Hello,

We sell novelty toys through our own web shop and want a radio-controlled toy tarantula for next season, 100,000 a year. It should run over smooth indoor floors and spin on the spot either way, with its eight legs moving like a spider's and two blue eyes lit. Whatever drives it should be hidden from above.

Our handset is already settled. It sends five commands on 27 MHz: forward, back, spin left, spin right and a demonstration. The toy must obey it from 3 m away, and no aerial may show. We want at least 0.3 m/s, and each foot should visibly travel 15 mm or more. It runs at 6 V from ordinary household cells, draws 3.6 W in play and must last 18 minutes on a set.

To fit our carton it can be up to 280 mm long, 280 mm wide and 90 mm high, and 450 g with cells.

Most of our returns come from rough handling. A child will lean on its back with 110 N, lift it by a front foot, which loads that foot with 4 N, and hold a leg while it runs. None of that may break it. A cell put in backwards must do no harm. Cells must be reachable only with a tool, and nothing small may come loose when they are changed. The packed toy must survive a 0.8 m parcel drop. It has to pass EN 71-1 and EN 62115.

The maker is a plastic toy moulder with a hand assembly line. It has no flocking booth, so the thick, hairy-limbed outline must come straight from the moulds. The line works with screwdrivers and hand presses, and cannot fit or adjust mechanisms piece by piece.

Regards,
Product team

**Design reasoning**

**1. What the toy has to carry**

I take 382 g with cells, a weight of 3.75 N. The hard cases are 110 N on the back, 4 N up on a front foot, and a leg held still while the drive runs on.

**2. Wheels carry it and the legs only paddle**

Real walking is the alternative. A foot 100 mm from its pivot, swept 20 degrees, covers about 35 mm. At 0.3 m/s that means nearly nine steps a second, and every leg would need a lifting motion too. So two driven wheels and a free wheel carry the toy, and the feet stay off the floor. The lowest foot has its centre 11.5 mm up and a radius of 6.5, so it clears by 5 mm, or about 3 mm once play lets it droop.

The driven wheels are 32 mm across and 42 mm apart. A 14 mm free wheel runs 56 mm ahead of their axle. The cells make the tail heavy, so the axle sits far back, just behind the waist, to keep the mass centre ahead of it.

**3. Two motors, lying fore and aft**

One motor with a reversing clutch turns one way only, and the brief wants both. Each wheel therefore has its own 130-size motor. Laid across the body, each is 36.5 mm long with its shaft, so a pair needs 73 mm where the waist is about 56 mm wide. They lie side by side instead, 9 mm off the centre line, and a crown gear turns each drive through the right angle.

- Ratio: 30/10 × 38/10 × 36/10 = 41.
- Speed: 9,000 rpm / 41 = 219 rpm, or 0.37 m/s on a 32 mm wheel.
- Torque available: 0.9 mN m × 41 × 70 % = 25.8, say 25 mN m at each wheel.
- Torque needed at the left wheel: about 3 for rolling (a tenth of the weight), 6 for the legs, and 6 to skid the free wheel in a spin. That makes 15 mN m.

Only the left train drives the legs, so the right motor is fed 5 % less to keep the run straight.

Gears are module 0.5 on 2 mm steel pins and shafts. Every mesh pairs nylon with acetal. An acetal centre plate parts the two trains and carries the axles' inner ends. The outer ends run in acetal bushes.

**4. One cam and two rockers for eight legs**

A crank for each leg would need eight geared shafts. Instead, each leg turns on an upright post 30 mm from a centre post, and a 9 mm lever reaches inward to a fork. One flat rocker moves leg pairs 1 and 3, and the other moves pairs 2 and 4. A cam with two eccentrics a quarter turn apart swings them, so neighbours move out of step.

The 1.2 mm throw at 16.5 mm rocks each rocker 4.2 degrees each way, which sweeps the legs 20 degrees in all. Play can take 6 of those. The shortest leg's foot still moves 2 × 77 × sin 7° = 19 mm. The cam turns at 164 rpm, or 2.7 strokes a second.

**5. A held leg must bend something harmless**

With rigid rockers, a stalled motor could put about 77 N on a leg's pin (88 mN m / 0.75 / 1.2 mm × 16.5 / 21). That pin is 3.16 mm thick at its root, and the load acts 6 mm from there: roughly 150 MPa, which snaps rigid PVC.

So each fork stands on a thin acetal stem, 5.2 mm high and tapering from 1.6 to 0.85 mm, with a stiffness of about 1.5 N/mm. A leg held at the end of its slot asks for 2 × 1.2 × 21 / 16.5, less 0.2 play, or 2.8 mm. That is 4.3 N and about 39 MPa in the stem.

**6. Leaning and lifting**

The upper shell's screw bosses stand on tubes that rise from the belly. These and the seam carry a push on the back down to the lower shell. I take the push on the centre line, right above the free wheel or right above the axle; off centre, one driven wheel takes more.

- Free wheel: 110 N. Its 2 mm pin sees 55 N × 3.25 mm = 179 N mm, or 228 MPa, which is a lot for an unhardened steel pin, so this one is hardened, to ISO 8734. Two of the mechanism cover's screws stand 4 mm from the pin to hold the cover down there.
- Each driven wheel: 55 N, 2.95 mm from where its bush begins to bear, or about 207 MPa in the axle. A push right above one wheel puts all 110 N on it, and 413 MPa is more than soft C10C steel can be trusted to bear. The axles are therefore cold-drawn C45, which yields at about 560 MPa but is harder to knurl.
- Front foot: 4 N × 111 mm on a neck 5 wide and 7.5 high gives 9.5 MPa. The hub, only 3.2 wide in all beside its bore, sees about 15. Rigid PVC yields near 40. The cover keeps the hub down and holds the post's top.

**7. Cells, and cells the wrong way round**

In play the toy takes 3.6 W / 6 V = 0.6 A, or 0.18 Ah in 18 minutes. AAA cells hold that too, but sag more when both motors start. Four AA cells lie two by two in the abdomen, the only room deep enough once the leg mechanism fills the thorax.

Each plus contact lies behind lips 6.2 mm apart. They pass the 5.5 mm pip but not a cell's flat end, so a reversed cell makes no contact. A ribbon pulls out the deep pair.

The door hooks in with two tabs and closes with one M2.5 screw. A nylon washer on the screw's waist keeps it with the door.

**8. Electronics and leads**

The belly switch is rated 0.5 A, less than the toy draws, so it only controls a switching transistor on the receiver. Each motor has its own 0.35 A resettable fuse. Of the receiver, only the board, sockets and aerial are in the model yet. The aerial is a wire bowed under the abdomen's dome, away from the motors.

Each kind of lead has its own plug, so none fits another kind's socket. The two motor plugs are alike, and a swap shows when the motions are tried. The eye board stands on the mechanism cover, so no lead ties down the upper shell.

**9. The hairy outline**

With no flocking booth, the coat's thickness is part of the moulded shape, and the limbs are 11 to 15 mm thick. A 6.2 mm groove from below cores each leg, leaving 3 mm over its top and up to 4.6 mm at its sides. The surface is still bare plastic, and the thick limbs add mass. Anyone who flocks it later must cut the moulds about 1 mm smaller.

**Making, at 100,000 a year**

- Shells, door, cover, gear cases and switch cap: moulded ABS. Shell walls are 1.7 mm, with 0.6 degrees of draft.
- Legs and palps: moulded rigid PVC in an impact-modified grade.
- Rockers, free wheel, centre plate, bushes, and crown, axle and take-off gears: moulded acetal.
- Pinions, cluster gears, idler, cam and wheels: moulded nylon.
- Tyres: moulded TPE.
- Contacts: spring steel strip, stamped in a progressive die and nickel plated.
- Axles: cropped cold-drawn C45 wire, knurled and plated.
- Boards: etched and soldered.
- Bought: motors and their capacitors, switch, lamps, cells, connectors, pins, ribbon, screws, and the door's nut and washer.

**Assembly and service**

1. Press on pinions and axle gears, and stretch on the tyres.
2. Press a bush into each gear case, put the right axle through its own and press on its wheel.
3. Load the left case, centre plate and right train; grease, close with three screws, solder on the capacitors and motor leads, and press on the left wheel.
4. Fit contacts, ribbon, door nut, cam pin, switch with its cap, and free wheel to the lower shell, and solder on the cell and switch leads.
5. Drop in rockers, cam, legs and palps from above, then screw down the cover.
6. Screw in the gearbox, eye board and receiver, plug in the leads and set the receiver's trimmer.
7. Close the upper shell with four screws from below, fit cells and door, and try all the motions.

For service, those four screws free the upper shell; the receiver, eye board, gearbox and cover then unscrew from above.

**Check against the brief**

- Size: met, about 240 mm long and 236 wide at the most over the legs' sweep, and 78 high, within 280, 280 and 90.
- Mass: not shown yet. The estimate is 382 g, and the thick limbs could bring it to about 413 g of the 450 allowed; to be worked out piece by piece and weighed.
- Speed: met on fresh cells at 0.37 m/s against 0.3; to be tested on used ones.
- Foot travel: met, 19 mm at the worst foot where 15 is asked.
- 18 minutes at 6 V and 3.6 W: met, 0.18 Ah of the 1 Ah or more in alkaline AA cells.
- 110 N on the back: to be tested. On the centre line the free wheel's pin sees 228 MPa and the axles 207. Off centre one axle can see 413 of the 560 MPa at which it yields, and the rear ear that holds that side of the gearbox down is still to be tested there; shells, cover and screw bosses too.
- 4 N on a front foot: neck and hub hold, at 15 MPa or less of about 40; the post to be tested.
- Held leg: 39 MPa by estimate; repeated holding to be tested.
- Reversed cell: met as drawn, with the plus contacts 0.3 mm behind the lips; that gap to be checked on moulded shells.
- Cells behind a tool, nothing loose: met.
- Hidden drive and aerial: met; the wheels end 23.5 mm out, under a closed back at least 27 mm out.
- Spin both ways: 15 of 25 mN m by estimate; to be tested.
- Reach of 3 m and the five commands: to be tested. The receiver is unproven on the bench and its decoder's program is still to be written.
- Parcel drop, EN 71-1 and EN 62115: to be tested.
- Hairy outline: met in shape, not in touch.
- Two lit blue eyes: drawn, but not shown lit until the decoder's program, which switches them, is written.
- No adjusting piece by piece: met for the mechanisms; the receiver's trimmer is still set on each toy. That stays open: the receiver must be fixed-tuned, or the buyer confirm that the line can set it.
- Screwdrivers and hand presses only: missed. Capacitors and the motor, cell, switch and eye leads are soldered, and the ribbon is glued. Pressed or clipped joints must replace these, unless the buyer finds that the maker can solder and glue.

design.py (build123d, millimetres) builds the pieces and their assembly, and ends with product, the parts list, where each made piece names the folder of its shop programs. Its other words: bodies: what moves as one, the first standing still; joins: how the copies of a body hold; joints: a tree, each at 0 in the pose drawn; flexible: thin and springy; stops: copies that meet at the end of a range; loops: pins that close a linkage; couples: gears, screws, belts and cables; rolls: how it runs on the floor; cables: drawn only; order: each copy with the way it comes from, and how far; show: about six seconds of the product at work; along: threaded on before the wire is fixed; yearly: how many are made in a year; spec: the ratings, loads, sizes and flows of such a product; drives: what moves each axis. Part 1 of 3:

FILE: design.py
import math
from bisect import bisect
from functools import cache
from itertools import accumulate

from build123d import *


# The spider faces -y; its left side is +x. The flocked pieces are moulded to the outside of their pile, and get no more

# ---------------------------------------------------------------- Skin
WALL = 1.7
BELLY = 3.5  # flat underside above the floor
FLOOR = BELLY + WALL
SEAM = 23.3  # where the shells meet, round the thorax
SEAM_TAIL = 40  # and round the abdomen
SEAM_RAMP = (28, 64)  # y from and to which the seam rises
# Rows of height, half width, front y and rear y
THORAX = [(1, 24, -26, 30), (3.5, 27.5, -29, 32.5), (8, 31.5, -32, 34.5), (15, 34.3, -34, 36), (SEAM, 35.2, -35, 36.5),
          (32, 34.3, -34.5, 35.5), (40, 32.5, -33.5, 32.5), (45, 30.3, -32.3, 29.5), (49, 27, -30, 26), (53, 21, -24.5, 20),
          (56, 13.5, -17, 11.5), (57.6, 6, -9, 3), (58, 1.5, -4.5, -1.5)]
JAW = [(7.5, 1, -41, -39), (8.1, 3.2, -43.2, -36), (10, 5.8, -45.7, -32), (14, 7.6, -47.6, -29), (18, 8.3, -48.5, -27), (SEAM, 8.5, -48.8, -26),
       (30, 8.3, -47.4, -25.8), (36, 7.8, -43.6, -26), (41, 6.8, -38.3, -26.3), (44, 5, -33.5, -26.6), (45.6, 1.5, -29.5, -27)]
JAW_X = 6.4
# Rows of y, half width, bottom, top, height of the widest line, and fullness above it
ABDOMEN = [(10, 24, 1.5, 49, 23, 2.4), (20, 26, 1.5, 53, 23, 2.4), (28, 27.2, 1.5, 57, 24, 2.3), (35, 28.9, 1.5, 64, 26.6, 2.3),
           (43, 33.2, 1.5, 71.3, 30.3, 2.4), (51, 37.2, 1.7, 75.7, 34, 2.4), (59, 39.2, 2.3, 77.7, 37.6, 2.3), (67, 39.8, 3.5, 78, 39.7, 2.2),
           (76, 39, 5.3, 76.8, 40, 2.15), (85, 36, 8.4, 73.5, 40, 2.15), (93, 31, 13.2, 68.3, 40, 2.15), (99, 24.5, 19, 62.3, 40, 2.1),
           (103.5, 16.5, 26, 55, 40, 2.1), (106, 8, 33.2, 47.3, 40, 2.1), (106.7, 1.5, 38.6, 41.4, 40, 2.1)]
PLAN_FULLNESS, JAW_FULLNESS, BELLY_FULLNESS = 2.5, 2.5, 2.7  # 2 is an ellipse
CREASE_R = WALL / 2  # in the creases of the waist and the jaws
SPINNERET_X, SPINNERET_R, SPINNERET_TIP = 3, 3.4, 112.5
EYE_X, EYE_Y, EYE_Z = 9, -26.3, 48  # z of the lamp's flange

# ---------------------------------------------------------------- Legs
LEG_Z, NECK_W = 20, 5
CENTRE = (0, 2)  # rocker post
PIVOT_R, LEVER = 30, 9
# azimuth: of the pivot about the rocker post. heading: of the root, at mid-stroke. bow: where and how far it turns in plan.
# spine: corners of its centre line as (distance from the pivot, height, radius of the limb). bend: radius at those corners
LEGS = {
    "front": dict(azimuth=-35, heading=-52, bow=(56, -32), bend=11, rocker="lower",
                  spine=[(12, LEG_Z, 7), (26, 36, 7.6), (51, 50, 7.4), (77, 45, 7.7), (94, 39, 7.3), (103, 23, 6.4), (112, 20, 6)]),
    "second": dict(azimuth=-13, heading=-7, bow=(46, 15), bend=10, rocker="upper",
                   spine=[(7.8, LEG_Z, 6.7), (32, 46.5, 7.3), (61, 35, 7.2), (68, 15.5, 7), (77, 11.5, 6.5)]),
    "third": dict(azimuth=16, heading=9, bow=(39, 21), bend=10, rocker="lower",
                  spine=[(7.5, LEG_Z, 6.7), (22, 28, 7.2), (35.5, 43, 7.1), (57, 38, 7), (72, 28, 7), (81, 19.5, 6.7), (90, 15.5, 6.4)]),
    "rear": dict(azimuth=37, heading=38, bow=(47, 14), bend=10, rocker="upper",
                 spine=[(15, LEG_Z, 6.7), (29, 35.5, 7.2), (46, 48.5, 7.1), (73, 38, 7), (83, 17.5, 6.7), (93.5, 13.5, 6.6)]),
}
PALP_AT = (19, -24)
PALP = dict(heading=-79, bow=(26, -9), bend=8.5,
            spine=[(10, LEG_Z, 5.6), (19.5, 25, 6.3), (29, 41, 6.4), (52.5, 33.5, 6.3), (60, 26.5, 5.8), (68, 27, 6)])
BOW_R = 60
LEG_WALL, GROOVE_W = 3, 6.2  # a groove cores each leg from below
POST_D, HUB_D, LEG_PIN_D, LEVER_W = 4.5, 8, 3, 3.4
POST_TIP_D = 3.6  # where a post passes the cover
SLOT_FLARE = 10.5  # the edges of its slot stop a leg 11 degrees each way
HUB_Z, LEVER_Z = (15.5, 23), 17  # bottom and top of a hub and its neck, and the lever's underside

# ---------------------------------------------------------------- Moulding and screws
DRAFT = 0.6
SLOPE = math.tan(math.radians(DRAFT))
SHUT_OFF = 3  # degrees, where core and cavity shut on each other
SHUT_SLOPE = math.tan(math.radians(SHUT_OFF))
CORNER_R, ROOT_R = 0.7, 0.4  # in the corner between two walls, and at the root of a rib or boss
PLAY, END_PLAY, SNUG = 0.2, 0.15, 0.02  # on the diameter of a running fit, along its axis, and where two pieces just touch
# Knurls and grooves stand 0.1 proud of the steel shafts and bite into their bores; they are drawn plain
KNURL_PRESS, GROOVE_PRESS, BUSH_PRESS = 0.03, 0.02, 0.08  # on the plain size
RIB, LEAD_IN = 1.1, 0.3
SCREW_D, PILOT_D, CLEAR_D, BOSS_D, HEAD_ROOM_D = 2.2, 1.7, 2.4, 4.4, 4.6
TUBE_D, TUBE_FLOOR, SPIGOT = 6.8, 1.8, 1
SHELL_SCREWS = [((12, -17.5), 41), ((30, 54), 47)]  # place on the left side, and top of its tube

# ---------------------------------------------------------------- Leg mechanism
CAM_AT, CAM_THROW = (0, 18.5), 1.2  # 20 degrees at a leg, of which play takes up to 6
CAM_POSE = -22  # where the cam stands in its turn; its two eccentrics lie a quarter turn apart
ROCKER_Z, ROCKER_T, ROCKER_HUB_D, PRONG = 9.4, 2.8, 7.8, 1.4
# A stem is a leaf spring of 1.5 N/mm. With its leg held at the end of the slot while the cam turns on, it gives 2.8 mm at 39 MPa
STEM_W, STEM_H, STEM_R = (1.6, 0.85), 5.2, 1.3  # width on the rocker's axis and at the fork, height, and root radius
# drop: how far its hub and stems reach below its tail. relief: under its forks; the upper forks pass over the lower ones
ROCKERS = {"lower": dict(z=ROCKER_Z, drop=STEM_H - ROCKER_T, relief=0, eccentric=6.6, phase=90),
           "upper": dict(z=ROCKER_Z + ROCKER_T + END_PLAY, drop=0, relief=1.2, eccentric=10.2, phase=0)}
CAM_FACE, CAM_CORED, CAM_PIN_Z, CAM_BOSS_D = 17, 14.2, 4.7, 6
COVER_T = 2
COVER = [(6, -21.5), (9, -27.3), (21.5, -27.3), (29, -16.5), (32.7, -5), (32.1, 11), (27, 23.4), (15.2, 23.4), (15.2, 7.3)]  # its left half

# ---------------------------------------------------------------- Drive
MODULE, PRESSURE, BACKLASH, MESH_PLAY = 0.5, math.radians(20), 0.06, 0.1
# Teeth and profile shift
PINION, CLUSTER, AXLE_GEAR, IDLER, TAKE_OFF = (10, 0.3), (38, -0.3), (36, -0.3), (24, 0), (16, 0)
CROWN_TEETH, CROWN_R, CROWN_T = 30, (7.2, 8.5), 1.4
CROWN_DEPTH = (2.3, 3.3)  # of its tips and its face, from the pinion's axis
PIN_D, PIN_L, GEAR_HUB_D, GEAR_W = 2, 26, 4.2, 2.2
PRESSED_HUB_D, TIP_ROOM = 5.2, 0.3  # of the axle gear, and between its teeth and the case
# The outer gears are gated on the face that runs on the case. A ring groove there clears the gate's vestige, up to 0.5 proud
PIN_GATE_R, AXLE_GATE_R, GATE_GROOVE = 2.6, 3.7, (1.6, 0.6)  # of the gates, and the groove's width and depth
BUSH_D, BUSH_L, BUSH_FLANGE, BUSH_X = 4, 3.7, (6.4, 0.8), 15.3  # x: where its flange lies on the case
BUSH_BORE = 2.3  # the axle goes in through its bush, and the wheel's knurl passes without scoring it
WHEEL_D, RIM_D, WHEEL_W, WHEEL_X, BEAD, STRETCH = 32, 27, 5, 18.5, 0.5, 0.6
AXLE = (43, WHEEL_D / 2)  # y and z, as for every axis of the gearbox
CROWN_AXIS = (42.5, 37.6)
TAKE_OFF_AXIS = (CAM_AT[1], CAM_FACE + CROWN_DEPTH[1])
MOTOR_X, MOTOR_Y = 9, 29.5  # its front face
MOTOR_D, MOTOR_FLATS, MOTOR_L, MOTOR_SHAFT = 20, 15, 25, 9.5  # 130-size motor
MOTOR_NOSE, MOTOR_TAIL = (6, 1.6), (10, 2)
TAG_PITCH, TAG_BACK, TAG_OUT = 5, 2.5, 4
PINION_L = 5
PLATE_T, PAD_X, GEAR_X = 1.5, 1.5, (1.6, 11.2)  # centre plate, its pads, and the room for gears on each side
CASE_WALL, CASE_X, MOTOR_ROOM_X, MOTOR_ROOM_Y = 1.3, 12.7, 17.9, 41.3
CASE_H = MOTOR_D / 2 + 0.3 + CASE_WALL  # from the motor's axis
CASE_TOP, TOWER_TOP = CROWN_AXIS[1] + CASE_H, 48.2  # over the motor, and over the gears
CASE = [(28.5, 8), (31, FLOOR + 0.1), (51.5, FLOOR + 0.1), (59.3, 17), (59.3, 45), (56, TOWER_TOP), (34, TOWER_TOP), (26, 41), (8, 41), (8, 21), (13, 16), (24, 16)]
CASE_SCREWS = {(55.6, 44.8): "right", (32.8, 8.2): "left", (10.7, 23): "right"}  # and the side of its head; the right wheel hides the lowest
DOWELS, DOWEL_D, DOWEL_L = [(55.7, 16.2), (32.4, 46.4)], 2.5, 3.5  # on both faces of the centre plate
CASE_BOSS_D = 4.8  # round a screw or a dowel
CAM_ROOM, STEM_ROOM = (29.5, 18.6), (15, 18.2)  # the case is open ahead of and below the first corner, and its sides at the second
EAR_T, REAR_EAR, FRONT_EAR = 2, (15.5, 52, 12), (13, 0, 26.2)  # x, y and underside
FREE_WHEEL_Y, FREE_WHEEL_D, FREE_WHEEL_W, FREE_PIN_L = -13, 14, 5, 12
FREE_WHEEL_SCREW = (5.6, -8.8)  # ties the cover down where the free wheel bears on it

# ---------------------------------------------------------------- Cells and electrics
CELL_D, CELL_L, CELL_PITCH = 14.3, 50.3, 14.5  # IEC R6 (AA), 14.5 x 50.5 at most
BAY_Y, CELL_Z, BAY_TOP, BAY_WALL = 76.5, 24.5, 49, 1.4
CELL_RIB_X, CRADLE = 17, 1.2
BAY_L, BAY_W, BAY_OUT_L = 49.7, 29.4, 59  # at its roof: inside between the lips, inside across, and outside
CELL_YS, CELL_ZS = (BAY_Y - CELL_PITCH / 2, BAY_Y + CELL_PITCH / 2), (CELL_Z, CELL_Z + CELL_PITCH)
CELLS = [(0, 1, 1), (0, 0, -1), (1, 0, 1), (1, 1, -1)]  # in series from the minus terminal: row, tier, and the side that each cell's pip points to
SLOT_X, SLOT_T, SLOT_W = 26.9, 0.4, 9.6  # contact slots, at the roof
CHANNEL, CHANNEL_TOP = 1.3, 42  # room behind a slot for the tips of its tongues
LIP_GAP = 6.2  # passes the 5.5 mm pip of an R6 cell, but not its 7 mm minus end
MOUTH_L, MOUTH_TOP, MOUTH_R = 57, 23, 4.3
GUIDE_Z, GUIDE_W, GUIDE_LEAD = 17, 9, 0.7  # the middle lips reach down into the mouth, and steer a cell before it meets a tongue
MARK_X, MARK, MARK_ZS = 10, (4, 1), (7, 11.4)  # plus and minus signs: size of a stroke, and their tops on the door
RIBBON_W, RIBBON_T, RIBBON_GLUED, RIBBON_SLOT_Y = 10, 0.2, 10, 89.2
DOOR_GAP, DOOR_SWING = 0.25, 1
DOOR_SCREW, DOOR_BOSS_D, DOOR_SEAT = (0, 96.5), 8, 24
KEEPER, KEEPER_BORE = (4.5, 0.4), 2.1  # the washer that keeps the screw with the door
DOOR_THREAD, DOOR_HEAD, NUT_AF, NUT_H = 2.5, (5, 2.1), 5, 2  # ISO 7045 head and ISO 4032 nut, M2.5
DOOR_SCREW_L, WAIST = 6, (1.9, 2.8)  # a captive screw, with a plain waist under its head
TAB_X, TAB_W, TAB_T = 7, 6, 1.3
CONTACT_T, CONTACT_R, CONTACT_W, CONTACT_H, TAG_W, TAG_CHAMFER = 0.25, 1, 9.4, 9.5, 5, 1.2
TONGUE_W, TONGUE_GAP, RAMP = 5.4, 0.4, 25  # a free tongue's tip is turned back at this angle, and ends behind the lips; a cell goes in with about 5 N
# length: from the root to the crest. proud: of the lips, without a cell. roots: above the middle of a lower and of an upper cell.
# A plus tongue lies behind the lips, so a cell that is the wrong way round makes no contact. The lips stop a cell before either tongue takes a set
TONGUES = {"plus": dict(length=6.8, ramp=3.1, proud=-0.3, roots=(5.5, 7.8)), "minus": dict(length=9.2, ramp=4.6, proud=1.8, roots=(8.6, 8.2))}
PIP_IN = 0.8  # a cell's pip stands so far behind the lips when its two tongues balance, at about 2 N
BRIDGE_NOTCH = 2.7  # keeps the cross bridge clear of the minus terminal's tongue
BARB_W, BARB_GAP, BARB_DROP = 2, 0.4, 8.1
SHORT_BARB, LONG_BARB = (-7, 5.6), (-9, 7)  # the long one reaches across the slot where the draft has widened it
LEDGE = 0.2  # above the bay's ceiling
SOLDER_HOLE, SOLDER_HOLE_Y = 1, 7.3
SWITCH_Y, SWITCH_Z, SWITCH_HOLES, SWITCH_TRAVEL = -24.5, 11.4, 15, 3  # slide switch of the SS12F15 pattern, with a 5 mm knob
SWITCH_BODY, SWITCH_FLANGE, SWITCH_PINS, KNOB, BUTTON = (11, 5.6, 5), 0.4, 3.4, 3, (4, 3.4)
SWITCH_SCREW, SWITCH_PILOT_D = dict(length=6, d=2, head=(3.8, 1.65), point=(1.6, 0.4)), 1.5  # its head passes the switch's body
CAP_Z, KNOB_Z = FLOOR + END_PLAY, FLOOR + 1.2
BOARD_T = 1.2
RECEIVER, RECEIVER_Y, RECEIVER_Z = (46, 40), 70, 56
RECEIVER_SCREW, RECEIVER_REST = (19.5, -5), (19.5, 12)  # on the board
# JST PH and ZH. ends: a socket's length beyond its outer pins. top: of its plug, above the board
PH = dict(pitch=2, ends=3.9, wide=4.5, high=6, wall=0.6, top=7.8, pin=0.6, hole=0.75)
ZH = dict(pitch=1.5, ends=3, wide=3.5, high=4.5, wall=0.5, top=5.8, pin=0.5, hole=0.73)
# Series and ways. Each kind of lead has a plug of its own, so that none fits another kind's socket; a third way stays empty, as a key
CONNECTORS = {"supply": (PH, 3), "switch": (ZH, 3), "right motor": (PH, 2), "left motor": (PH, 2), "eyes": (ZH, 2)}
SOCKETS = {name: (8.2 * n, -16) for n, name in enumerate(CONNECTORS, -2)}
AERIAL_PAD = (19.5, 17)
EYE_BOARD_Z, EYE_SCREW, EYE_PADS = 41.5, (0, -18.5), [(5, -13), (5, -16.2)]
EYE_PEG, EYE_PEG_D = (0, -13.5), 1.8  # clocks the board on its post
EYE_PILOT_Z = EYE_BOARD_Z - 7  # below its screw the post is cored out from the underside
EYE_BOARD = [(12.2, -28.3), (12.2, -22.5), (7.7, -22.5), (7.7, -11)]  # its left half
LAMP_D, LAMP_FLANGE, LAMP_PITCH = 3, (3.8, 1), 2.54  # 3 mm LED
WIRE_D = 1.1
COMB_Y, COMB_W, COMB_L = 32, 3, 5  # two prongs on each gear case hold four leads side by side, clear of the tyre

SIDES = {"left": 1, "right": -1}
UP = (Align.CENTER, Align.CENTER, Align.MIN)


# ================================================================ Shapes that pieces share
def polar(r, degrees, about=(0, 0)):
    return about[0] + r * math.cos(math.radians(degrees)), about[1] + r * math.sin(math.radians(degrees))


def evenly(rows, count):
    """So many rows at even steps, on smooth curves through the given ones that never overshoot them."""
    steps = [math.dist(a[:2], b[:2]) for a, b in zip(rows, rows[1:])]
    rates = [[(v - u) / h for u, v in zip(a, b)] for a, b, h in zip(rows, rows[1:], steps)]
    slopes = [rates[0], *([2 * p * q / (p + q) if p * q > 0 else 0 for p, q in zip(a, b)] for a, b in zip(rates, rates[1:])), rates[-1]]
    run, out = [0, *accumulate(steps)], []
    for i in range(count):
        s = run[-1] * i / (count - 1)
        k = min(bisect(run, s), len(steps)) - 1
        t, h = (s - run[k]) / steps[k], steps[k]
        out.append([(1 + 2 * t) * (1 - t) ** 2 * a + t * (1 - t) ** 2 * h * p + t * t * (3 - 2 * t) * b + t * t * (t - 1) * h * q
                    for a, b, p, q in zip(rows[k], rows[k + 1], slopes[k], slopes[k + 1])])
    return out


def inset(rows, wall):
    """The rows of the room that lies one wall inside."""
    out = []
    for k, (along, half, low, high, *rest) in enumerate(rows):
        a, b = rows[max(k - 1, 0)], rows[min(k + 1, len(rows) - 1)]
        lean = math.atan2(b[1] - a[1], b[0] - a[0])
        less = wall * math.cos(lean)
        out.append((along + wall * math.sin(lean), half - less, low + less, high - less, *rest))
    return out


def oval(above, below, count=24):
    """Points (across, up) round a unit oval of that fullness, from the bottom."""
    for k in range(count):
        across, up = math.sin(2 * math.pi * k / count), -math.cos(2 * math.pi * k / count)
        n = above if up > 0 else below
        reach = (abs(across) ** n + abs(up) ** n) ** (-1 / n)
        yield across * reach, up * reach


def loop(points):
    return Wire([Edge.make_spline([Vector(p) for p in points], periodic=True, parameters=list(range(len(points) + 1)))])


def cushion(rows, fullness, x=0):
    """A body lofted upward through level ovals."""
    return Solid.make_loft([loop([(x + half * u, (front + rear) / 2 - (rear - front) / 2 * v, z) for u, v in oval(fullness, fullness)])
                            for z, half, front, rear in rows])


@cache
def body(wall=0):
    """Thorax, jaws and abdomen as one solid, or the room that lies one wall inside it."""
    abdomen = [loop([(half * u, y, mid + v * (top - mid if v > 0 else mid - bottom)) for u, v in oval(fullness, BELLY_FULLNESS)])
               for y, half, bottom, top, mid, fullness in inset(evenly(ABDOMEN, 24), wall)]
    with BuildPart() as part:
        add(cushion(inset(evenly(THORAX, 22), wall), PLAN_FULLNESS))
        add(Solid.make_loft(abdomen))
        for side in (1, -1):
            add(cushion(inset(evenly(JAW, 18), 1.15 * wall), JAW_FULLNESS, side * (JAW_X + wall / 4)))
        if not wall:
            with BuildSketch(Plane.XY.offset(SEAM_TAIL)):
                with BuildLine():
                    tip = SPINNERET_TIP - SPINNERET_R
                    Polyline((SPINNERET_X + SPINNERET_R, tip), (SPINNERET_X + SPINNERET_R, tip - 5), (SPINNERET_X, tip - 5), (SPINNERET_X, SPINNERET_TIP))
                    RadiusArc((SPINNERET_X, SPINNERET_TIP), (SPINNERET_X + SPINNERET_R, tip), SPINNERET_R)
                make_face()
            axis = Axis((SPINNERET_X, 0, SEAM_TAIL), (0, 1, 0))
            stub = revolve(axis=axis, mode=Mode.PRIVATE).rotate(axis, 45)
            add([stub, stub.mirror(Plane.YZ)])
        split(bisect_by=Plane.XY.offset(BELLY + wall), keep=Keep.TOP)
        if not wall:
            lobes = part.faces().filter_by(GeomType.BSPLINE)
            fillet([edge for edge in lobes.edges() if sum(edge in lobe.edges() for lobe in lobes) == 2], CREASE_R)
    return part.part


def in_plan(leg, s, across, z):
    """The point that lies s along a leg's bowed plan from its pivot, and so far to the left of it."""
    at, turn = leg["bow"][0], math.radians(leg["bow"][1])
    arc, radius = BOW_R * abs(turn), math.copysign(BOW_R, turn)
    before, within, after = min(s, at - arc / 2), min(max(s - at + arc / 2, 0), arc), max(s - at - arc / 2, 0)
    a = within / radius
    return (before + (radius - across) * math.sin(a) + after * math.cos(a), radius - (radius - across) * math.cos(a) + after * math.sin(a), z)


def stations(leg, step=3):
    """Distance, height, slope and radius at even steps along a leg's centre line."""
    with BuildLine() as line:
        FilletPolyline(*[corner[:2] for corner in leg["spine"]], radius=leg["bend"])
    path, sizes = line.wire(), evenly([(s, r) for s, _, r in leg["spine"]], 200)
    count, out = round(path.length / step), []
    for k in range(count + 1):
        at, way = path @ (k / count), path % (k / count)
        out.append((at.X, at.Y, math.atan(way.Y / way.X), min(sizes, key=lambda row: abs(row[0] - at.X))[1]))
    return sorted(out)


def limb(leg):
    """A leg's flocked outline: cut square at the root, round all along, and domed at the foot."""
    rows = stations(leg)
    (s0, z0, slope0, r0), (s1, z1, slope1, r1) = rows[0], rows[-1]
    rings = [(s0 + out, z0 + out * math.tan(slope0), 0, r0 * part, r0 * part * min(1 / math.cos(slope0), 1.25)) for out, part in ((0, 0.5), (0.2, 0.72), (0.8, 0.91))]
    for k, (s, z, slope, r) in enumerate(rows[1:], 1):
        tilt = slope * min((k - 1) / 5, 1)
        rings.append((s, z, tilt, r, r * min(1 / math.cos(slope - tilt), 1.25)))
    for degrees in (20, 38, 54, 69, 83):
        out, r = polar(r1, 90 - degrees)
        rings.append((s1 + out * math.cos(slope1), z1 + out * math.sin(slope1), slope1, r, r))
    return Solid.make_loft([loop([in_plan(leg, s - high * v * math.sin(tilt), wide * u, z + high * v * math.cos(tilt)) for u, v in oval(2, 2, 12)])
                            for s, z, tilt, wide, high in rings])


def groove(leg):
    """The steel that cores a leg from below: its crown follows the leg's back, and its sides and ends have draft."""
    rows, fine = stations(leg), stations(leg, 0.5)
    first, last, half = rows[0][0] + LEG_WALL, rows[-1][0] + 1, GROOVE_W / 2
    count, rings = round((last - first) / 2.5), []
    for k in range(count + 1):
        s = first + (last - first) * k / count
        top = max(z + math.sqrt((r - LEG_WALL) ** 2 - (s - at) ** 2) for at, z, _, r in fine if abs(s - at) < r - LEG_WALL)
        mid = min(fine, key=lambda row: abs(row[0] - s))[1]
        fan = 0.03 * (2 * k / count - 1)
        point = lambda across, z: Vector(in_plan(leg, s + fan * (top - z), across, z))
        wide, foot = half + 0.015 * (mid + 5), -5
        crown = [point(half * math.cos(a), mid + (top - mid) * math.sin(a)) for a in (math.pi * i / 8 for i in range(9))]
        left, right = point(wide, foot), point(-wide, foot)
        speed = (top - mid) * math.pi / 8
        arch = Edge.make_spline(crown, [(crown[0] - left).normalized() * speed, (right - crown[-1]).normalized() * speed], parameters=list(range(9)), scale=False)
        rings.append(Wire([arch, Edge.make_line(crown[-1], right), Edge.make_line(right, left), Edge.make_line(left, crown[0])]))
    return Solid.make_loft(rings)


def both(*places):
    """Each place, and its twin on the right side."""
    return [(side * x, *rest) for x, *rest in places for side in (1, -1)]


def whole(half):
    """A symmetrical outline from its left half."""
    return [*half, *((-x, y) for x, y in reversed(half))]


def pivot(leg):
    return polar(PIVOT_R, leg["azimuth"], CENTRE) if "azimuth" in leg else PALP_AT


def standing(places, root, tip, plane, turn=0):
    return Locations(*[Location(plane) * Location((*at, root), (0, 0, turn)) * Rot(180 * (tip < root), 0, 0) for at in places])


def bosses(places, root, tip, d, mode=Mode.ADD, plane=Plane.XY, lead_in=False):
    """Round bosses, or cored holes, d across at the tip and drafted from the root."""
    boss = Solid.make_cone(d / 2 + SLOPE * abs(tip - root), d / 2, abs(tip - root))
    if lead_in:
        boss = boss.chamfer(LEAD_IN, None, [boss.edges().sort_by(Axis.Z)[-1]])
    with standing(places, root, tip, plane):
        add(boss, mode=mode)


def mouths(places, face, way, d, mode=Mode.SUBTRACT, plane=Plane.XY):
    """Lead-in chamfers of holes that run that way from a face."""
    with standing(places, face, face + way, plane):
        Cone(d / 2 + LEAD_IN, d / 2 - LEAD_IN, 2 * LEAD_IN, align=UP, mode=mode)


def rounds(places, root, tip, d, mode=Mode.ADD, plane=Plane.XY):
    """Pin holes, and hubs too short to need draft."""
    with standing(places, root, tip, plane):
        Cylinder(d / 2, abs(tip - root), align=UP, mode=mode)


def ribs(places, root, tip, length, width, radius=0, turn=0, mode=Mode.ADD, plane=Plane.XY, lean=DRAFT, tip_r=0):
    """Ribs, blocks or pockets, of that size at the tip and drafted from the root, with a radius on their corners and one round the tip."""
    grow = math.tan(math.radians(lean)) * abs(tip - root)
    with BuildSketch() as foot:
        Rectangle(length + 2 * grow, width + 2 * grow)
    rib = Solid.extrude_taper(foot.face(), (0, 0, abs(tip - root)), lean)
    if radius:
        rib = rib.fillet(radius, rib.edges() - rib.edges().filter_by(Plane.XY))
    if tip_r:
        rib = rib.fillet(tip_r, rib.faces().sort_by(Axis.Z)[-1].edges())
    with standing(places, root, tip, plane, turn):
        add(rib, mode=mode)


def seam_side(side):
    """All that lies above (1) or below (-1) the seam between the shells."""
    with BuildPart() as part:
        with BuildSketch(Plane.YZ):
            Polygon((-90, SEAM), (SEAM_RAMP[0], SEAM), (SEAM_RAMP[1], SEAM_TAIL), (150, SEAM_TAIL), (150, 120 * side), (-90, 120 * side), align=None)
        extrude(amount=90, both=True)
    return part.part


# ================================================================ Legs and palps
def leg_root(leg):
    """Hub, neck and lever, with the pin that runs in a rocker's fork. A palp has no lever."""
    reach = leg["spine"][0][0] + 1.5
    with BuildPart() as part:
        with BuildSketch(Plane.XY.offset(LEG_Z)) as hub:
            Circle(HUB_D / 2)
            Rectangle(reach, NECK_W, align=(Align.MIN, Align.CENTER))
        extrude(amount=HUB_Z[1] - LEG_Z)
        extrude(hub.sketch, amount=LEG_Z - HUB_Z[0], dir=(0, 0, -1), taper=DRAFT)
        if "rocker" in leg:
            inward = leg["azimuth"] + 180 - leg["heading"]
            with BuildSketch(Plane.XY.offset(LEVER_Z)):
                with Locations(polar(LEVER / 2, inward)):
                    SlotCenterToCenter(LEVER, LEVER_W, rotation=inward)
            extrude(amount=HUB_Z[1] - LEVER_Z)
            bosses([polar(LEVER, inward)], LEVER_Z, ROCKERS[leg["rocker"]]["z"] + END_PLAY, LEG_PIN_D, lead_in=True)
        bosses([(0, 0)], *HUB_Z, POST_D + PLAY, Mode.SUBTRACT)
        mouths([(0, 0)], HUB_Z[0], 1, POST_D + PLAY)
    return part.part


@cache
def make_leg(name, side):
    """A leg or palp about its pivot, with its neck along x."""
    leg = LEGS.get(name, PALP)
    with BuildPart() as part:
        if side == "left":
            add(limb(leg))
            add(leg_root(leg))
            add(groove(leg), mode=Mode.SUBTRACT)
        else:
            mirror(make_leg(name, "left"), about=Plane.XZ)
    return part.part


# ================================================================ Shells
LIMBS = [*LEGS.values(), PALP]
PEGGED_POSTS = both(*(pivot(LEGS[name]) for name in ("front", "second", "third")))
COVER_SCREWS = both(PALP_AT, pivot(LEGS["rear"]), FREE_WHEEL_SCREW)
SEAT, CAM_SEAT, ROCKER_SEAT = HUB_Z[0] - END_PLAY, ROCKER_Z - END_PLAY, ROCKER_Z - ROCKERS["lower"]["drop"] - END_PLAY
KEEPER_X = BUSH_X + BUSH_FLANGE[1] + PLAY + RIB / 2
BAY_AT, BAY_ROOF = [(0, BAY_Y)], BAY_TOP + BAY_WALL
MOUTH_W = BAY_W + 2 * SLOPE * (BAY_TOP - MOUTH_TOP)
BAY_FRONT = BAY_Y - BAY_W / 2 - BAY_WALL - SLOPE * (BAY_ROOF - FLOOR)  # outside, at the floor
NUT_Z, TAB_TIP = DOOR_SEAT + BAY_WALL, BAY_FRONT - 1.8
NUT_RIM = NUT_Z + NUT_H + 1
BURIED = 1  # fittings start at this height, under the skin


def on_receiver(*places):
    return [(x, RECEIVER_Y + y) for x, y in places]


def lips(z):
    """Half the bay's length between its lips, at that height."""
    return BAY_L / 2 + SLOPE * (BAY_TOP - z)


def cradles(root, tier, length):
    """Two ribs across the bay, hollowed for a tier of cells."""
    with BuildPart() as part:
        ribs(both((CELL_RIB_X, BAY_Y)), root, tier + math.copysign(CELL_D / 2 - CRADLE, root - tier), RIB, length)
        rounds([(y, tier) for y in CELL_YS], -BAY_L / 2, BAY_L / 2, CELL_PITCH + SNUG, Mode.SUBTRACT, Plane.YZ)
    return part.part


def polarity(row, tier, root, tip):
    """Raised plus and minus signs at the ends of a cell."""
    pip = next(side for *place, side in CELLS if place == [row, tier])
    with BuildPart() as part:
        ribs(both((MARK_X, CELL_YS[row])), root, tip, *MARK)
        ribs([(pip * MARK_X, CELL_YS[row])], root, tip, *MARK, turn=90)
    return part.part


@cache
def leg_slots():
    """Notches in the lower shell's rim. A leg's flares for its sweep; a palp's fits its neck and keys it."""
    with BuildPart() as part:
        for leg in LIMBS:
            reach, half = leg["spine"][0][0] + 1, (NECK_W + PLAY) / 2 + 0.1
            flare = reach * math.tan(math.radians(SLOT_FLARE)) if "rocker" in leg else 0
            with BuildSketch(Plane.XY.offset(SEAM + 0.5)):
                with Locations(Location(pivot(leg), leg["heading"])):
                    Polygon((0, -half), (reach, -half - flare), (reach, half + flare), (0, half), align=None)
            extrude(amount=SEAM + 0.5 - SEAT, dir=(0, 0, -1), taper=DRAFT)
        bosses(map(pivot, LIMBS), SEAM + 0.5, SEAT, HUB_D + 0.6)
        mirror(about=Plane.YZ)
    return part.part


def bay_outside():
    """The cell bay, with the receiver's bosses on its roof."""
    with BuildPart() as part:
        ribs(BAY_AT, BURIED, BAY_ROOF, BAY_OUT_L, BAY_W + 2 * BAY_WALL, radius=5.5, tip_r=CORNER_R + BAY_WALL)
        bosses(on_receiver(*both(RECEIVER_SCREW)), BAY_ROOF - 1, RECEIVER_Z, BOSS_D)
        ribs(on_receiver(*both(RECEIVER_REST)), BAY_ROOF - 1, RECEIVER_Z, 3, RIB)
    return part.part


def bay_room():
    """The room for the cells, between the lips and under the cradles of its ceiling."""
    with BuildPart() as part:
        ribs(BAY_AT, 0, BAY_TOP, BAY_L, BAY_W, radius=1, tip_r=CORNER_R)
        add(cradles(BAY_TOP + 1, CELL_ZS[1], BAY_W + 1), mode=Mode.SUBTRACT)
        fillet(part.edges(Select.NEW).filter_by(lambda edge: edge.bounding_box().size.X < RIB / 2), ROOT_R)
        add([polarity(row, 1, BAY_TOP, BAY_TOP - 0.5) for row in (0, 1)], mode=Mode.SUBTRACT)
    return part.part


@cache
def barb_pockets():
    """They core out the wall between the slots, down to the ledge of the cross bridge's barb. Their flanks lean where they pass through its slot."""
    ledge, top, half = CELL_Z + CONTACT_HEAD - BARB_DROP, BAY_ROOF + 1, BARB_W / 2 + 0.3
    with BuildPart() as part:
        ribs(both((SLOT_X + 1.55, BAY_Y)), top, ledge, 4, BARB_W + 1.2, radius=ROOT_R)
        with BuildSketch(Plane.YZ):
            with Locations((BAY_Y, 0)):
                Polygon(*whole([(half, ledge), (half + SHUT_SLOPE * (top - ledge), top)]), align=None)
        extrude(amount=BAY_OUT_L, both=True, mode=Mode.INTERSECT)
    return part.part


def belly_fittings():
    """What stands on the inside of the lower shell."""
    with BuildPart() as part:
        # Leg posts, each tied to the wall by the rib that its hub rests on, and to the cover by a screw or by its tip
        for leg in LIMBS:
            ribs([polar(3, leg["heading"], pivot(leg))], BURIED, SEAT, 13.6, RIB, turn=leg["heading"])
        mirror(about=Plane.YZ)
        bosses([*COVER_SCREWS, CENTRE], BURIED, SEAM, POST_D, lead_in=True)
        bosses(PEGGED_POSTS, BURIED, SEAM, POST_D)
        bosses(PEGGED_POSTS, SEAM, SEAM + COVER_T + LEAD_IN, POST_TIP_D, lead_in=True)
        # Seats of the rockers and the cam
        for turn in (0, 90):
            ribs([CENTRE], BURIED, ROCKER_SEAT, ROCKER_HUB_D, RIB, turn=turn)
        ribs(both((13, 2.5)), BURIED, ROCKER_SEAT, RIB, 25)
        bosses([CAM_AT], BURIED, CAM_SEAT, CAM_BOSS_D)
        # Saddles of the free wheel's pin, and screw bosses of the switch and the gearbox
        ribs(both((FREE_PIN_L / 2 - 0.8, FREE_WHEEL_Y)), BURIED, FREE_WHEEL_D / 2 + 2.5, 4.4, 7)
        bosses(both((SWITCH_HOLES / 2, SWITCH_Y)), BURIED, SWITCH_Z, BOSS_D)
        bosses(both(REAR_EAR[:2]), BURIED, REAR_EAR[2], BOSS_D)
        # Forks that locate the gearbox by its bushes, and trap their flanges
        ribs(both((KEEPER_X, AXLE[0])), BURIED, AXLE[1] + BUSH_D / 2, RIB, BUSH_FLANGE[0] + 2)
        # Tubes of the screws that close the shells
        for at, top in SHELL_SCREWS:
            bosses(both(at), BURIED, top, TUBE_D)
        # The door's nut lies behind the cell bay
        ribs([(0, DOOR_SCREW[1] + 1)], BURIED, NUT_Z, DOOR_BOSS_D + 3.4, 11.5, radius=2)
        bosses([DOOR_SCREW], NUT_Z, NUT_RIM, 8.4)
    return part.part


@cache
def belly_hollow():
    """All that the lower shell's core fills."""
    with BuildPart() as part:
        add(body(WALL))
        add(seam_side(1))
        add(bay_outside(), mode=Mode.SUBTRACT)
        fillet(part.edges(Select.NEW), ROOT_R)
        add(leg_slots())
        add(belly_fittings(), mode=Mode.SUBTRACT)
        floor = part.faces().filter_by(Plane.XY).filter_by_position(Axis.Z, FLOOR - 0.1, FLOOR + 0.1).sort_by(SortBy.AREA)[-1]
        fillet([edge for wire in floor.inner_wires() for edge in wire.edges()], ROOT_R)
        ribs(both((TAB_X, BAY_FRONT - 1)), FLOOR + 3, FLOOR, TAB_W + 0.6, 2)  # the door's tabs lie flat on the floor
        bosses(COVER_SCREWS, SEAM, 9, PILOT_D - 0.25)
        bosses(PEGGED_POSTS, SEAM + COVER_T + LEAD_IN, 9, PILOT_D - 0.3)
        bosses([CENTRE], SEAM, FLOOR, PILOT_D)
        rounds([CAM_AT], SEAT, CAM_PIN_Z, PIN_D - GROOVE_PRESS)
        mouths([CAM_AT], CAM_SEAT, -1, PIN_D, Mode.ADD)
        bosses(both((SWITCH_HOLES / 2, SWITCH_Y)), SWITCH_Z, BELLY + 1, SWITCH_PILOT_D)
        ribs(both((KEEPER_X, AXLE[0])), SEAM, AXLE[1] - BUSH_D / 2 - PLAY, 2 * RIB, BUSH_D + PLAY)
        rounds(both(REAR_EAR[:2]), REAR_EAR[2], REAR_EAR[2] - 5.5, PILOT_D)
        rounds(on_receiver(*both(RECEIVER_SCREW)), RECEIVER_Z, RECEIVER_Z - 5.9, PILOT_D)
        # Ledges for the contacts' barbs
        add(barb_pockets())
        ribs(both(*[(SLOT_X + 1.3, y) for y in CELL_YS]), BAY_ROOF + 1, BAY_TOP + LEDGE, 3, BARB_W + 1)
        ribs([(0, FREE_WHEEL_Y)], SEAT, (FREE_WHEEL_D - PIN_D) / 2, FREE_PIN_L + PLAY, PIN_D + 0.1)
        for at, top in SHELL_SCREWS:
            rounds(both(at), top, top - SPIGOT, BOSS_D + PLAY)
        with BuildSketch(Plane.XY.offset(NUT_Z)):
            with Locations(DOOR_SCREW):
                RegularPolygon((NUT_AF + PLAY) / 2, 6, major_radius=False)
        extrude(amount=NUT_RIM - NUT_Z)
    return part.part


@cache
def belly_windows():
    """For the wheels and the switch."""
    with BuildPart() as part:
        ribs(both((WHEEL_X + WHEEL_W / 2 + 0.2, AXLE[0])), 0, AXLE[1] + 1, WHEEL_W + 1.4, WHEEL_D + 1, radius=1)
        ribs([(0, FREE_WHEEL_Y)], 0, FREE_WHEEL_D, FREE_WHEEL_W + 0.6, FREE_WHEEL_D + 0.8)
        ribs([(0, SWITCH_Y)], 0, FLOOR + 1, BUTTON[0] + SWITCH_TRAVEL + 1, BUTTON[1] + 0.6)
    return part.part


@cache
def belly_openings():
    """The pockets that the lower shell's cavity forms from below."""
    with BuildPart() as part:
        # Screws that close the shells
        for at, top in SHELL_SCREWS:
            bosses(both(at), 0, top - SPIGOT - TUBE_FLOOR, HEAD_ROOM_D)
            rounds(both(at), 0, top, CLEAR_D)
        # Cell bay. The contacts slide up behind lips at both ends; at the right end the lowest spans both slots
        ribs(BAY_AT, 0, MOUTH_TOP, MOUTH_L, MOUTH_W, radius=MOUTH_R)
        ribs(BAY_AT, MOUTH_TOP, GUIDE_Z, MOUTH_L + 1, GUIDE_W, mode=Mode.SUBTRACT)
        with BuildSketch(Plane.XY.offset(GUIDE_Z)):
            with Locations(BAY_AT):
                Rectangle(2 * (lips(GUIDE_Z) + GUIDE_LEAD), GUIDE_W + 4)
        extrude(amount=GUIDE_LEAD + 0.5, taper=45)
        add(bay_room())
        ribs(both(*[(SLOT_X - SLOT_T / 2, y) for y in CELL_YS]), 0, BAY_TOP, SLOT_T, SLOT_W)
        ribs(both(*[(SLOT_X - 2, y) for y in CELL_YS]), 0, BAY_TOP, 4, LIP_GAP)
        ribs(both(*[(SLOT_X, y) for y in CELL_YS]), 0, CHANNEL_TOP, 2 * CHANNEL, LIP_GAP, radius=ROOT_R, tip_r=ROOT_R - 0.1)
        ribs([(SLOT_T / 2 - SLOT_X - SLOPE * CELL_PITCH, BAY_Y)], 0, CELL_Z + CONTACT_HEAD, SLOT_T, CELL_PITCH)
        add(barb_pockets(), mode=Mode.SUBTRACT)
        ribs(both(*[(SLOT_X - 0.55, y) for y in CELL_YS]), BAY_TOP - 1, BAY_ROOF + 1, 1.1, TAG_W + 0.4)
        ribs([(0, RIBBON_SLOT_Y)], BAY_TOP - 1, BAY_ROOF + 1, RIBBON_W + 1, 1.2)
        # Notches for the door's tabs, and the pocket for its screw
        ribs(both((TAB_X, BAY_FRONT + 1.7)), 0, FLOOR + 3, TAB_W + 0.4, 3.4, lean=SHUT_OFF)
        ribs([(0, DOOR_SCREW[1] - 1)], 0, DOOR_SEAT, DOOR_BOSS_D + 0.6, DOOR_BOSS_D + 2 + 2 * DOOR_SWING + 0.4, radius=3)
        rounds([DOOR_SCREW], 0, NUT_Z + 1, DOOR_THREAD + 2 * PLAY)
    return part.part


def make_lower_shell():
    with BuildPart() as part:
        add(body())
        add(belly_hollow(), mode=Mode.SUBTRACT)
        add([belly_windows(), belly_openings()], mode=Mode.SUBTRACT)
    return part.part


EYES = both((EYE_X, EYE_Y))


def nut_post():
    """A cross-ribbed post keeps the door's nut in its pocket when the screw is pushed in."""
    with BuildPart() as part:
        for turn in (0, 90):
            ribs([DOOR_SCREW], 70, NUT_RIM + 0.4, NUT_AF + 0.4, RIB, turn=turn)
        upright = part.edges().filter_by(lambda edge: edge.length > 2 * NUT_AF).sort_by_distance((*DOOR_SCREW, 50))
        fillet(upright[:4], CORNER_R)
        fillet(upright[4:], ROOT_R)
    return part.part


@cache
def back_hollow():
    """All that the upper shell's core fills."""
    with BuildPart() as part:
        add(body(WALL))
        add(seam_side(-1))
        for at, top in SHELL_SCREWS:
            bosses(both(at), top + 22, top - SPIGOT, BOSS_D, Mode.SUBTRACT, lead_in=True)
            fillet(part.edges(Select.NEW), ROOT_R)
            bosses(both(at), top - SPIGOT, top + 9, PILOT_D - 0.15)
        rounds(EYES, EYE_BOARD_Z, EYE_Z + LAMP_FLANGE[1] + 0.1, LAMP_FLANGE[0] + 0.3)
        add(nut_post(), mode=Mode.SUBTRACT)
        fillet(part.edges(Select.NEW), 0.3)
    return part.part


def eye_holes():
    with BuildPart() as part:
        rounds(EYES, 60, EYE_Z, LAMP_D + PLAY)
    return part.part


def make_upper_shell():
    with BuildPart() as part:
        add(body())
        add(back_hollow(), mode=Mode.SUBTRACT)
        add(eye_holes(), mode=Mode.SUBTRACT)
    return part.part


def door_outline():
    """The part of the belly that is the door. It is short at the rear, to swing."""
    with BuildPart() as part:
        ribs([(0, BAY_Y - (DOOR_SWING - DOOR_GAP) / 2)], 0, MOUTH_TOP, MOUTH_L - 2 * DOOR_GAP, MOUTH_W - DOOR_GAP - DOOR_SWING, radius=MOUTH_R + 1.5)
        ribs([(0, DOOR_SCREW[1] - 4)], 0, DOOR_SEAT, DOOR_BOSS_D, DOOR_BOSS_D + 8, radius=3)
    return part.part


def door_fittings():
    """Two ribs that keep the cells up, the lower cells' signs, and the screw's boss with a recess for its retaining washer."""
    with BuildPart() as part:
        add(cradles(BURIED, CELL_Z, CELL_PITCH + 9))
        add([polarity(row, 0, BURIED, top) for row, top in enumerate(MARK_ZS)])
        bosses([DOOR_SCREW], BURIED, DOOR_SEAT, DOOR_BOSS_D - 0.6)
        rounds([DOOR_SCREW], DOOR_SEAT, DOOR_SEAT - KEEPER[1], KEEPER[0] + PLAY, Mode.SUBTRACT)
    return part.part


def door_tabs():
    """Each hooks over the floor ahead of the bay."""
    with BuildPart() as part:
        with BuildSketch(Plane.YZ.offset(TAB_X - TAB_W / 2)):
            tip, edge, low = TAB_TIP, BAY_FRONT + 1.5, FLOOR + END_PLAY
            Polygon((tip, low + 0.3), (tip + 0.6, low), (edge, low), (edge, FLOOR - 0.5), (edge + 2.4, FLOOR - 0.5), (edge + 2.4, low + TAB_T), (tip, low + TAB_T), align=None)
        extrude(amount=TAB_W, dir=(1, 0, 0))
        mirror(about=Plane.YZ)
    return part.part


def door_hole():
    with BuildPart() as part:
        bosses([DOOR_SCREW], 0, DOOR_SEAT - WALL, DOOR_HEAD[0] + 0.3)
        rounds([DOOR_SCREW], 0, DOOR_SEAT - KEEPER[1], DOOR_THREAD + PLAY)
    return part.part


def make_battery_door():
    with BuildPart() as part:
        add(body())
        add(door_outline(), mode=Mode.INTERSECT)
        add(body(WALL) - door_fittings(), mode=Mode.SUBTRACT)
        add(door_tabs())
        add(door_hole(), mode=Mode.SUBTRACT)
    return part.part


# ================================================================ Leg mechanism
def make_mechanism_cover():
    """Keeps the legs on their posts, the rockers down and the free wheel's pin in its saddles, and carries the eye board."""
    top = SEAM + COVER_T
    with BuildPart() as part:
        with BuildSketch(Plane.XY.offset(SEAM)) as plate:
            Polygon(*whole(COVER), align=None)
            fillet(plate.vertices(), 2)
        extrude(amount=COVER_T, dir=(0, 0, 1))
        bosses([CENTRE], SEAM, ROCKERS["upper"]["z"] + STEM_H + END_PLAY, 7.2)
        bosses([CENTRE], ROCKERS["upper"]["z"], SEAM, POST_D + PLAY, Mode.SUBTRACT)
        ribs(both((FREE_PIN_L / 2 - 1.5, FREE_WHEEL_Y)), SEAM, (FREE_WHEEL_D + PIN_D) / 2 + 0.05, 2.4, 1.6)
        bosses([EYE_SCREW], top, EYE_BOARD_Z, BOSS_D)
        bosses([EYE_PEG], top, EYE_BOARD_Z, EYE_PEG_D + 1.2)
        ribs([(0, (EYE_SCREW[1] + EYE_PEG[1]) / 2)], top, EYE_BOARD_Z - 0.5, RIB, EYE_PEG[1] - EYE_SCREW[1])
        bosses([EYE_PEG], EYE_BOARD_Z, EYE_BOARD_Z + BOARD_T + 2 * LEAD_IN, EYE_PEG_D, lead_in=True)
        bosses([EYE_SCREW], EYE_BOARD_Z, EYE_PILOT_Z, PILOT_D - 0.1, Mode.SUBTRACT)
        bosses([EYE_SCREW], SEAM, EYE_PILOT_Z, SCREW_D, Mode.SUBTRACT)
        ears = both(FRONT_EAR[:2])
        rounds(ears, top, FRONT_EAR[2], BOSS_D)
        rounds(ears, SEAM, SEAM - 2.6, BOSS_D)
        rounds(ears, FRONT_EAR[2], SEAM - 3, PILOT_D, Mode.SUBTRACT)
        rounds(COVER_SCREWS, SEAM, top, CLEAR_D, Mode.SUBTRACT)
        rounds(PEGGED_POSTS, SEAM, top, POST_TIP_D + 1.5 * PLAY, Mode.SUBTRACT)
        rounds(both(SHELL_SCREWS[0][0]), SEAM, top, TUBE_D + 0.7, Mode.SUBTRACT)
    return part.part


def make_rocker(level):
    """Four forks for two pairs of legs, each on a springy stem, and a slotted tail for its eccentric."""
    rocker = ROCKERS[level]
    slot, follower, tail = LEG_PIN_D + PLAY, rocker["eccentric"] + PLAY, CAM_AT[1] - CENTRE[1]
    pins, fork_w, hub = PIVOT_R - LEVER, slot + 2 * PRONG, ROCKER_HUB_D / 2
    neck, prongs = pins - fork_w / 2 - 0.3, pins + 2.6
    arms = [Location((0, 0), a) for leg in LEGS.values() if leg["rocker"] == level for a in (leg["azimuth"], 180 - leg["azimuth"])]
    with BuildSketch() as jaws:
        with Locations((neck + fork_w, 0)):
            SlotOverall(2 * fork_w, fork_w)
            SlotOverall(2 * (fork_w - PRONG), slot, mode=Mode.SUBTRACT)
        with Locations((prongs, 0)):
            Rectangle(2 * fork_w, 2 * fork_w, align=(Align.MIN, Align.CENTER), mode=Mode.SUBTRACT)
    with BuildPart() as part:
        with BuildSketch(Plane.XY.offset(-rocker["drop"])) as stems:
            Circle(hub)
            side = [(0, STEM_W[0] / 2), (neck + 1.1, STEM_W[1] / 2)]
            with Locations(*arms):
                Polygon(*[(r, -half) for r, half in side], *side[::-1], align=None)
            fillet([v for v in stems.vertices() if abs(math.hypot(v.X, v.Y) - hub) < 0.01 and v.Y], STEM_R)
        extrude(amount=STEM_H)
        with BuildSketch(Plane.XY.offset(rocker["relief"])):
            with Locations(*arms):
                add(jaws.sketch)
        extrude(amount=ROCKER_T - rocker["relief"])
        with BuildSketch():
            Rectangle(5, tail, align=(Align.CENTER, Align.MIN))
            with Locations((0, tail)):
                SlotCenterToCenter(2 * CAM_THROW + 0.4, follower + 2 * PRONG, rotation=90)
                SlotCenterToCenter(2 * CAM_THROW + 0.4, follower, rotation=90, mode=Mode.SUBTRACT)
        extrude(amount=ROCKER_T)
        eye = POST_D + 2 * SLOPE * (SEAM - rocker["z"] + rocker["drop"]) + PLAY
        rounds([(0, 0)], -STEM_H, STEM_H, eye, Mode.SUBTRACT)
        mouths([(0, 0)], -rocker["drop"], 1, eye)
    return part.part


# ================================================================ Gears
def base_radius(gear):
    return MODULE * gear[0] / 2 * math.cos(PRESSURE)


def half_tooth(gear, radius):
    """Half the angle that an involute tooth takes up at that radius."""
    involute = lambda angle: math.tan(angle) - angle
    teeth, shift = gear
    return (math.pi / 2 + 2 * shift * math.tan(PRESSURE) - BACKLASH / MODULE) / teeth + involute(PRESSURE) - involute(math.acos(min(base_radius(gear) / radius, 1)))


def centres(a, b):
    return MODULE * ((a[0] + b[0]) / 2 + a[1] + b[1]) + MESH_PLAY


def tip_radius(gear):
    return MODULE * (gear[0] / 2 + gear[1] + (0.9 if gear == PINION else 1))

@cache
def teeth(gear):
    """The outline of a spur gear, with a tooth on its x axis."""
    tip, root = tip_radius(gear), MODULE * (gear[0] / 2 + gear[1] - 1.25)
    start = max(base_radius(gear), root)
    flank = lambda radius, way: polar(radius, way * math.degrees(half_tooth(gear, radius)))
    with BuildSketch() as tooth:
        with BuildLine():
            for way in (1, -1):
                ThreePointArc(flank(start, way), flank(0.55 * start + 0.45 * tip, way), flank(tip, way))
            ThreePointArc(flank(tip, 1), (tip, 0), flank(tip, -1))
            Polyline(flank(start, 1), (root / 2, flank(start, 1)[1]), (root / 2, flank(start, -1)[1]), flank(start, -1))
        make_face()
    with BuildSketch() as outline:
        Circle(root)
        with PolarLocations(0, gear[0]):
            add(tooth.sketch)
    return outline.sketch


def spur(gear, z0, z1):
    extrude(Pos(0, 0, z0) * teeth(gear), amount=z1 - z0, dir=(0, 0, 1))


def crown(face):
    """A disc with upright teeth on that face. Their flanks lean more toward the rim, where they roll further out on the pinion."""
    sections = []
    for radius in (CROWN_R[0], sum(CROWN_R) / 2, CROWN_R[1]):
        rolling = radius * PINION[0] / CROWN_TEETH
        lean = math.tan(math.acos(base_radius(PINION) / rolling))
        thick = 2 * math.pi * radius / CROWN_TEETH - 2 * rolling * half_tooth(PINION, rolling) - 0.14
        (tip, root), top = (thick / 2 + (depth - rolling) * lean for depth in CROWN_DEPTH), face + CROWN_DEPTH[1] - CROWN_DEPTH[0]
        sections.append(Wire.make_polygon([(radius, -root, face), (radius, root, face), (radius, tip, top), (radius, -tip, top)]))
    rounds([(0, 0)], face - CROWN_T, face, 2 * CROWN_R[1] + 0.15)
    with PolarLocations(0, CROWN_TEETH):
        add(Solid.make_loft(sections))


def bore(z0, z1, d=PIN_D + 0.15):
    """A bore with a lead-in at each end."""
    with BuildSketch(Plane.XZ) as section:
        Polygon((0, z0), (d / 2 + 0.2, z0), (d / 2, z0 + 0.3), (d / 2, z1 - 0.3), (d / 2 + 0.2, z1), (0, z1), align=None)
    revolve(section.sketch, Axis.Z, mode=Mode.SUBTRACT)


# The gears of the case lie along z, which is their distance from its middle
OUTER_ROW = (GEAR_X[1] - GEAR_W, GEAR_X[1])
CROWN_FACE = MOTOR_X - CROWN_DEPTH[1]


def make_motor_pinion():
    with BuildPart() as part:
        spur(PINION, 0, PINION_L)
        bore(0, PINION_L, PIN_D - KNURL_PRESS)
    return part.part


def make_crown_gear():
    with BuildPart() as part:
        spur(PINION, GEAR_X[0], CROWN_FACE - CROWN_T)
        crown(CROWN_FACE)
        bosses([(0, 0)], CROWN_FACE, GEAR_X[1], GEAR_HUB_D - 0.2)
        bore(*GEAR_X)
    return part.part


def make_cluster_gear():
    with BuildPart() as part:
        spur(CLUSTER, GEAR_X[0], GEAR_X[0] + GEAR_W)
        spur(PINION, GEAR_X[0] + GEAR_W, GEAR_X[1])
        bore(*GEAR_X)
    return part.part


def make_axle_gear():
    with BuildPart() as part:
        spur(AXLE_GEAR, *OUTER_ROW)
        bosses([(0, 0)], OUTER_ROW[0], 4.5, PRESSED_HUB_D)
        bore(4.5, GEAR_X[1], PIN_D - KNURL_PRESS)
    return part.part


def make_idler_gear():
    with BuildPart() as part:
        spur(IDLER, *OUTER_ROW)
        bosses([(0, 0)], OUTER_ROW[0], GEAR_X[0], GEAR_HUB_D - 0.2)
        bore(*GEAR_X)
    return part.part


def make_take_off_gear():
    with BuildPart() as part:
        spur(TAKE_OFF, *OUTER_ROW)
        spur(PINION, GEAR_X[0], OUTER_ROW[0])
        bore(*GEAR_X)
    return part.part


def make_leg_cam():
    """A crown gear with an eccentric for each rocker below it."""
    with BuildPart() as part:
        crown(CAM_FACE)
        top = CAM_FACE - CROWN_T
        for rocker, bottom in ((ROCKERS["upper"], ROCKERS["upper"]["z"]), (ROCKERS["lower"], CAM_SEAT)):
            rounds([polar(CAM_THROW, rocker["phase"])], bottom, top, rocker["eccentric"])
            chamfer(faces().sort_by(Axis.Z)[0].outer_wire().edges(), LEAD_IN)
            top = bottom
        bore(bottom, CAM_FACE)
        rounds([polar(3.6, angle) for angle in (-50, 0, 50)], CAM_FACE, CAM_CORED, 2, Mode.SUBTRACT)  # cores out the thick side
    return part.part


def meeting(a, from_a, b, from_b):
    """Where an axis lies at those distances from two others, to the right of the way from a to b."""
    d = math.dist(a, b)
    spread = math.degrees(math.acos((from_a ** 2 + d ** 2 - from_b ** 2) / (2 * from_a * d)))
    return polar(from_a, direction(a, b) - spread, a)


def direction(a, b):
    return math.degrees(math.atan2(b[1] - a[1], b[0] - a[0]))


CLUSTER_AXIS = meeting(AXLE, centres(AXLE_GEAR, PINION), CROWN_AXIS, centres(CLUSTER, PINION))
IDLER_AXIS = meeting(AXLE, centres(AXLE_GEAR, IDLER), TAKE_OFF_AXIS, centres(IDLER, TAKE_OFF))
PINS = [CROWN_AXIS, CLUSTER_AXIS, IDLER_AXIS, TAKE_OFF_AXIS]

# ================================================================ Gearbox and wheels
MOTOR_Z, MOTOR_BACK = CROWN_AXIS[1], MOTOR_Y - MOTOR_L
ROOM_Y = (MOTOR_BACK - 0.3 - CASE_WALL, MOTOR_ROOM_Y)


CASE_RIM = PLATE_T / 2
PARTITION = (MOTOR_Y + 0.3, MOTOR_Y + 0.3 + RIB)
GATE_TRACKS = {AXLE: AXLE_GATE_R, IDLER_AXIS: PIN_GATE_R, TAKE_OFF_AXIS: PIN_GATE_R}


def from_rim(sketch, x):
    """A sketch in y and z, drawn with draft from the case's rim out to x."""
    return Plane.YZ.offset(CASE_RIM) * Solid.extrude_taper(sketch.face(), (0, 0, x - CASE_RIM), DRAFT)


def off_rim(edges):
    return [edge for edge in edges if edge.center().X > CASE_RIM + 0.1]


def gear_tower(wall):
    """The outside of the left case's tower for the gears, or the room one wall inside it, which its bosses stand in."""
    radius = CORNER_R + CASE_WALL - wall
    corner = radius + 0.2  # at the rim, before the draft has narrowed it
    with BuildSketch() as outline:
        Polygon(*CASE, align=None)
        if wall:
            offset(amount=-wall - corner)
            with Locations(*CASE_SCREWS, DOWELS[0]):
                Circle(CASE_BOSS_D / 2 + corner, mode=Mode.SUBTRACT)
            offset(amount=corner)
        else:
            fillet(outline.vertices(), corner)
    with BuildPart() as part:
        add(from_rim(outline.sketch, CASE_X - wall))
        fillet(part.faces().sort_by(Axis.X)[-1].edges(), radius)
    return part.part


def motor_room(wall, front, rear):
    """The outside of the wider part round the motor, or a room one wall inside it."""
    side, high = MOTOR_ROOM_X - wall, CASE_H - wall
    with BuildSketch() as outline:
        with Locations(((front + rear) / 2, MOTOR_Z)):
            Rectangle(rear - front, 2 * high)
    with BuildPart() as part:
        add(from_rim(outline.sketch, side))
        with BuildSketch(Plane.XZ):
            with Locations((0, MOTOR_Z)):
                SlotCenterToCenter(2 * MOTOR_X, 2 * high + 0.02)
        extrude(amount=ROOM_Y[1] + 1, dir=(0, 1, 0), mode=Mode.INTERSECT)
        ends = part.faces().sort_by(Axis.Y)
        fillet(off_rim({*ends[0].edges(), *ends[-1].edges(), *part.faces().sort_by(Axis.X)[-1].edges()}), CORNER_R + CASE_WALL - wall)
    return part.part


def rear_ear(root):
    """It carries the axle's load, and has a web."""
    _, y, z = REAR_EAR
    with BuildPart() as part:
        with BuildSketch(Plane.YZ.offset(root)):
            with Locations((y - 4, z)):
                Rectangle(7.5, EAR_T + 0.1, align=Align.MIN)
                Rectangle(RIB + 0.15, 6, align=Align.MIN)
        extrude(amount=MOTOR_ROOM_X - root, dir=(1, 0, 0))
        draft(part.faces() - part.faces().filter_by(Axis.X), Plane.YZ.offset(CASE_X), DRAFT)
        fillet(part.edges() - part.edges().filter_by(Plane.YZ), ROOT_R)
    return part.part
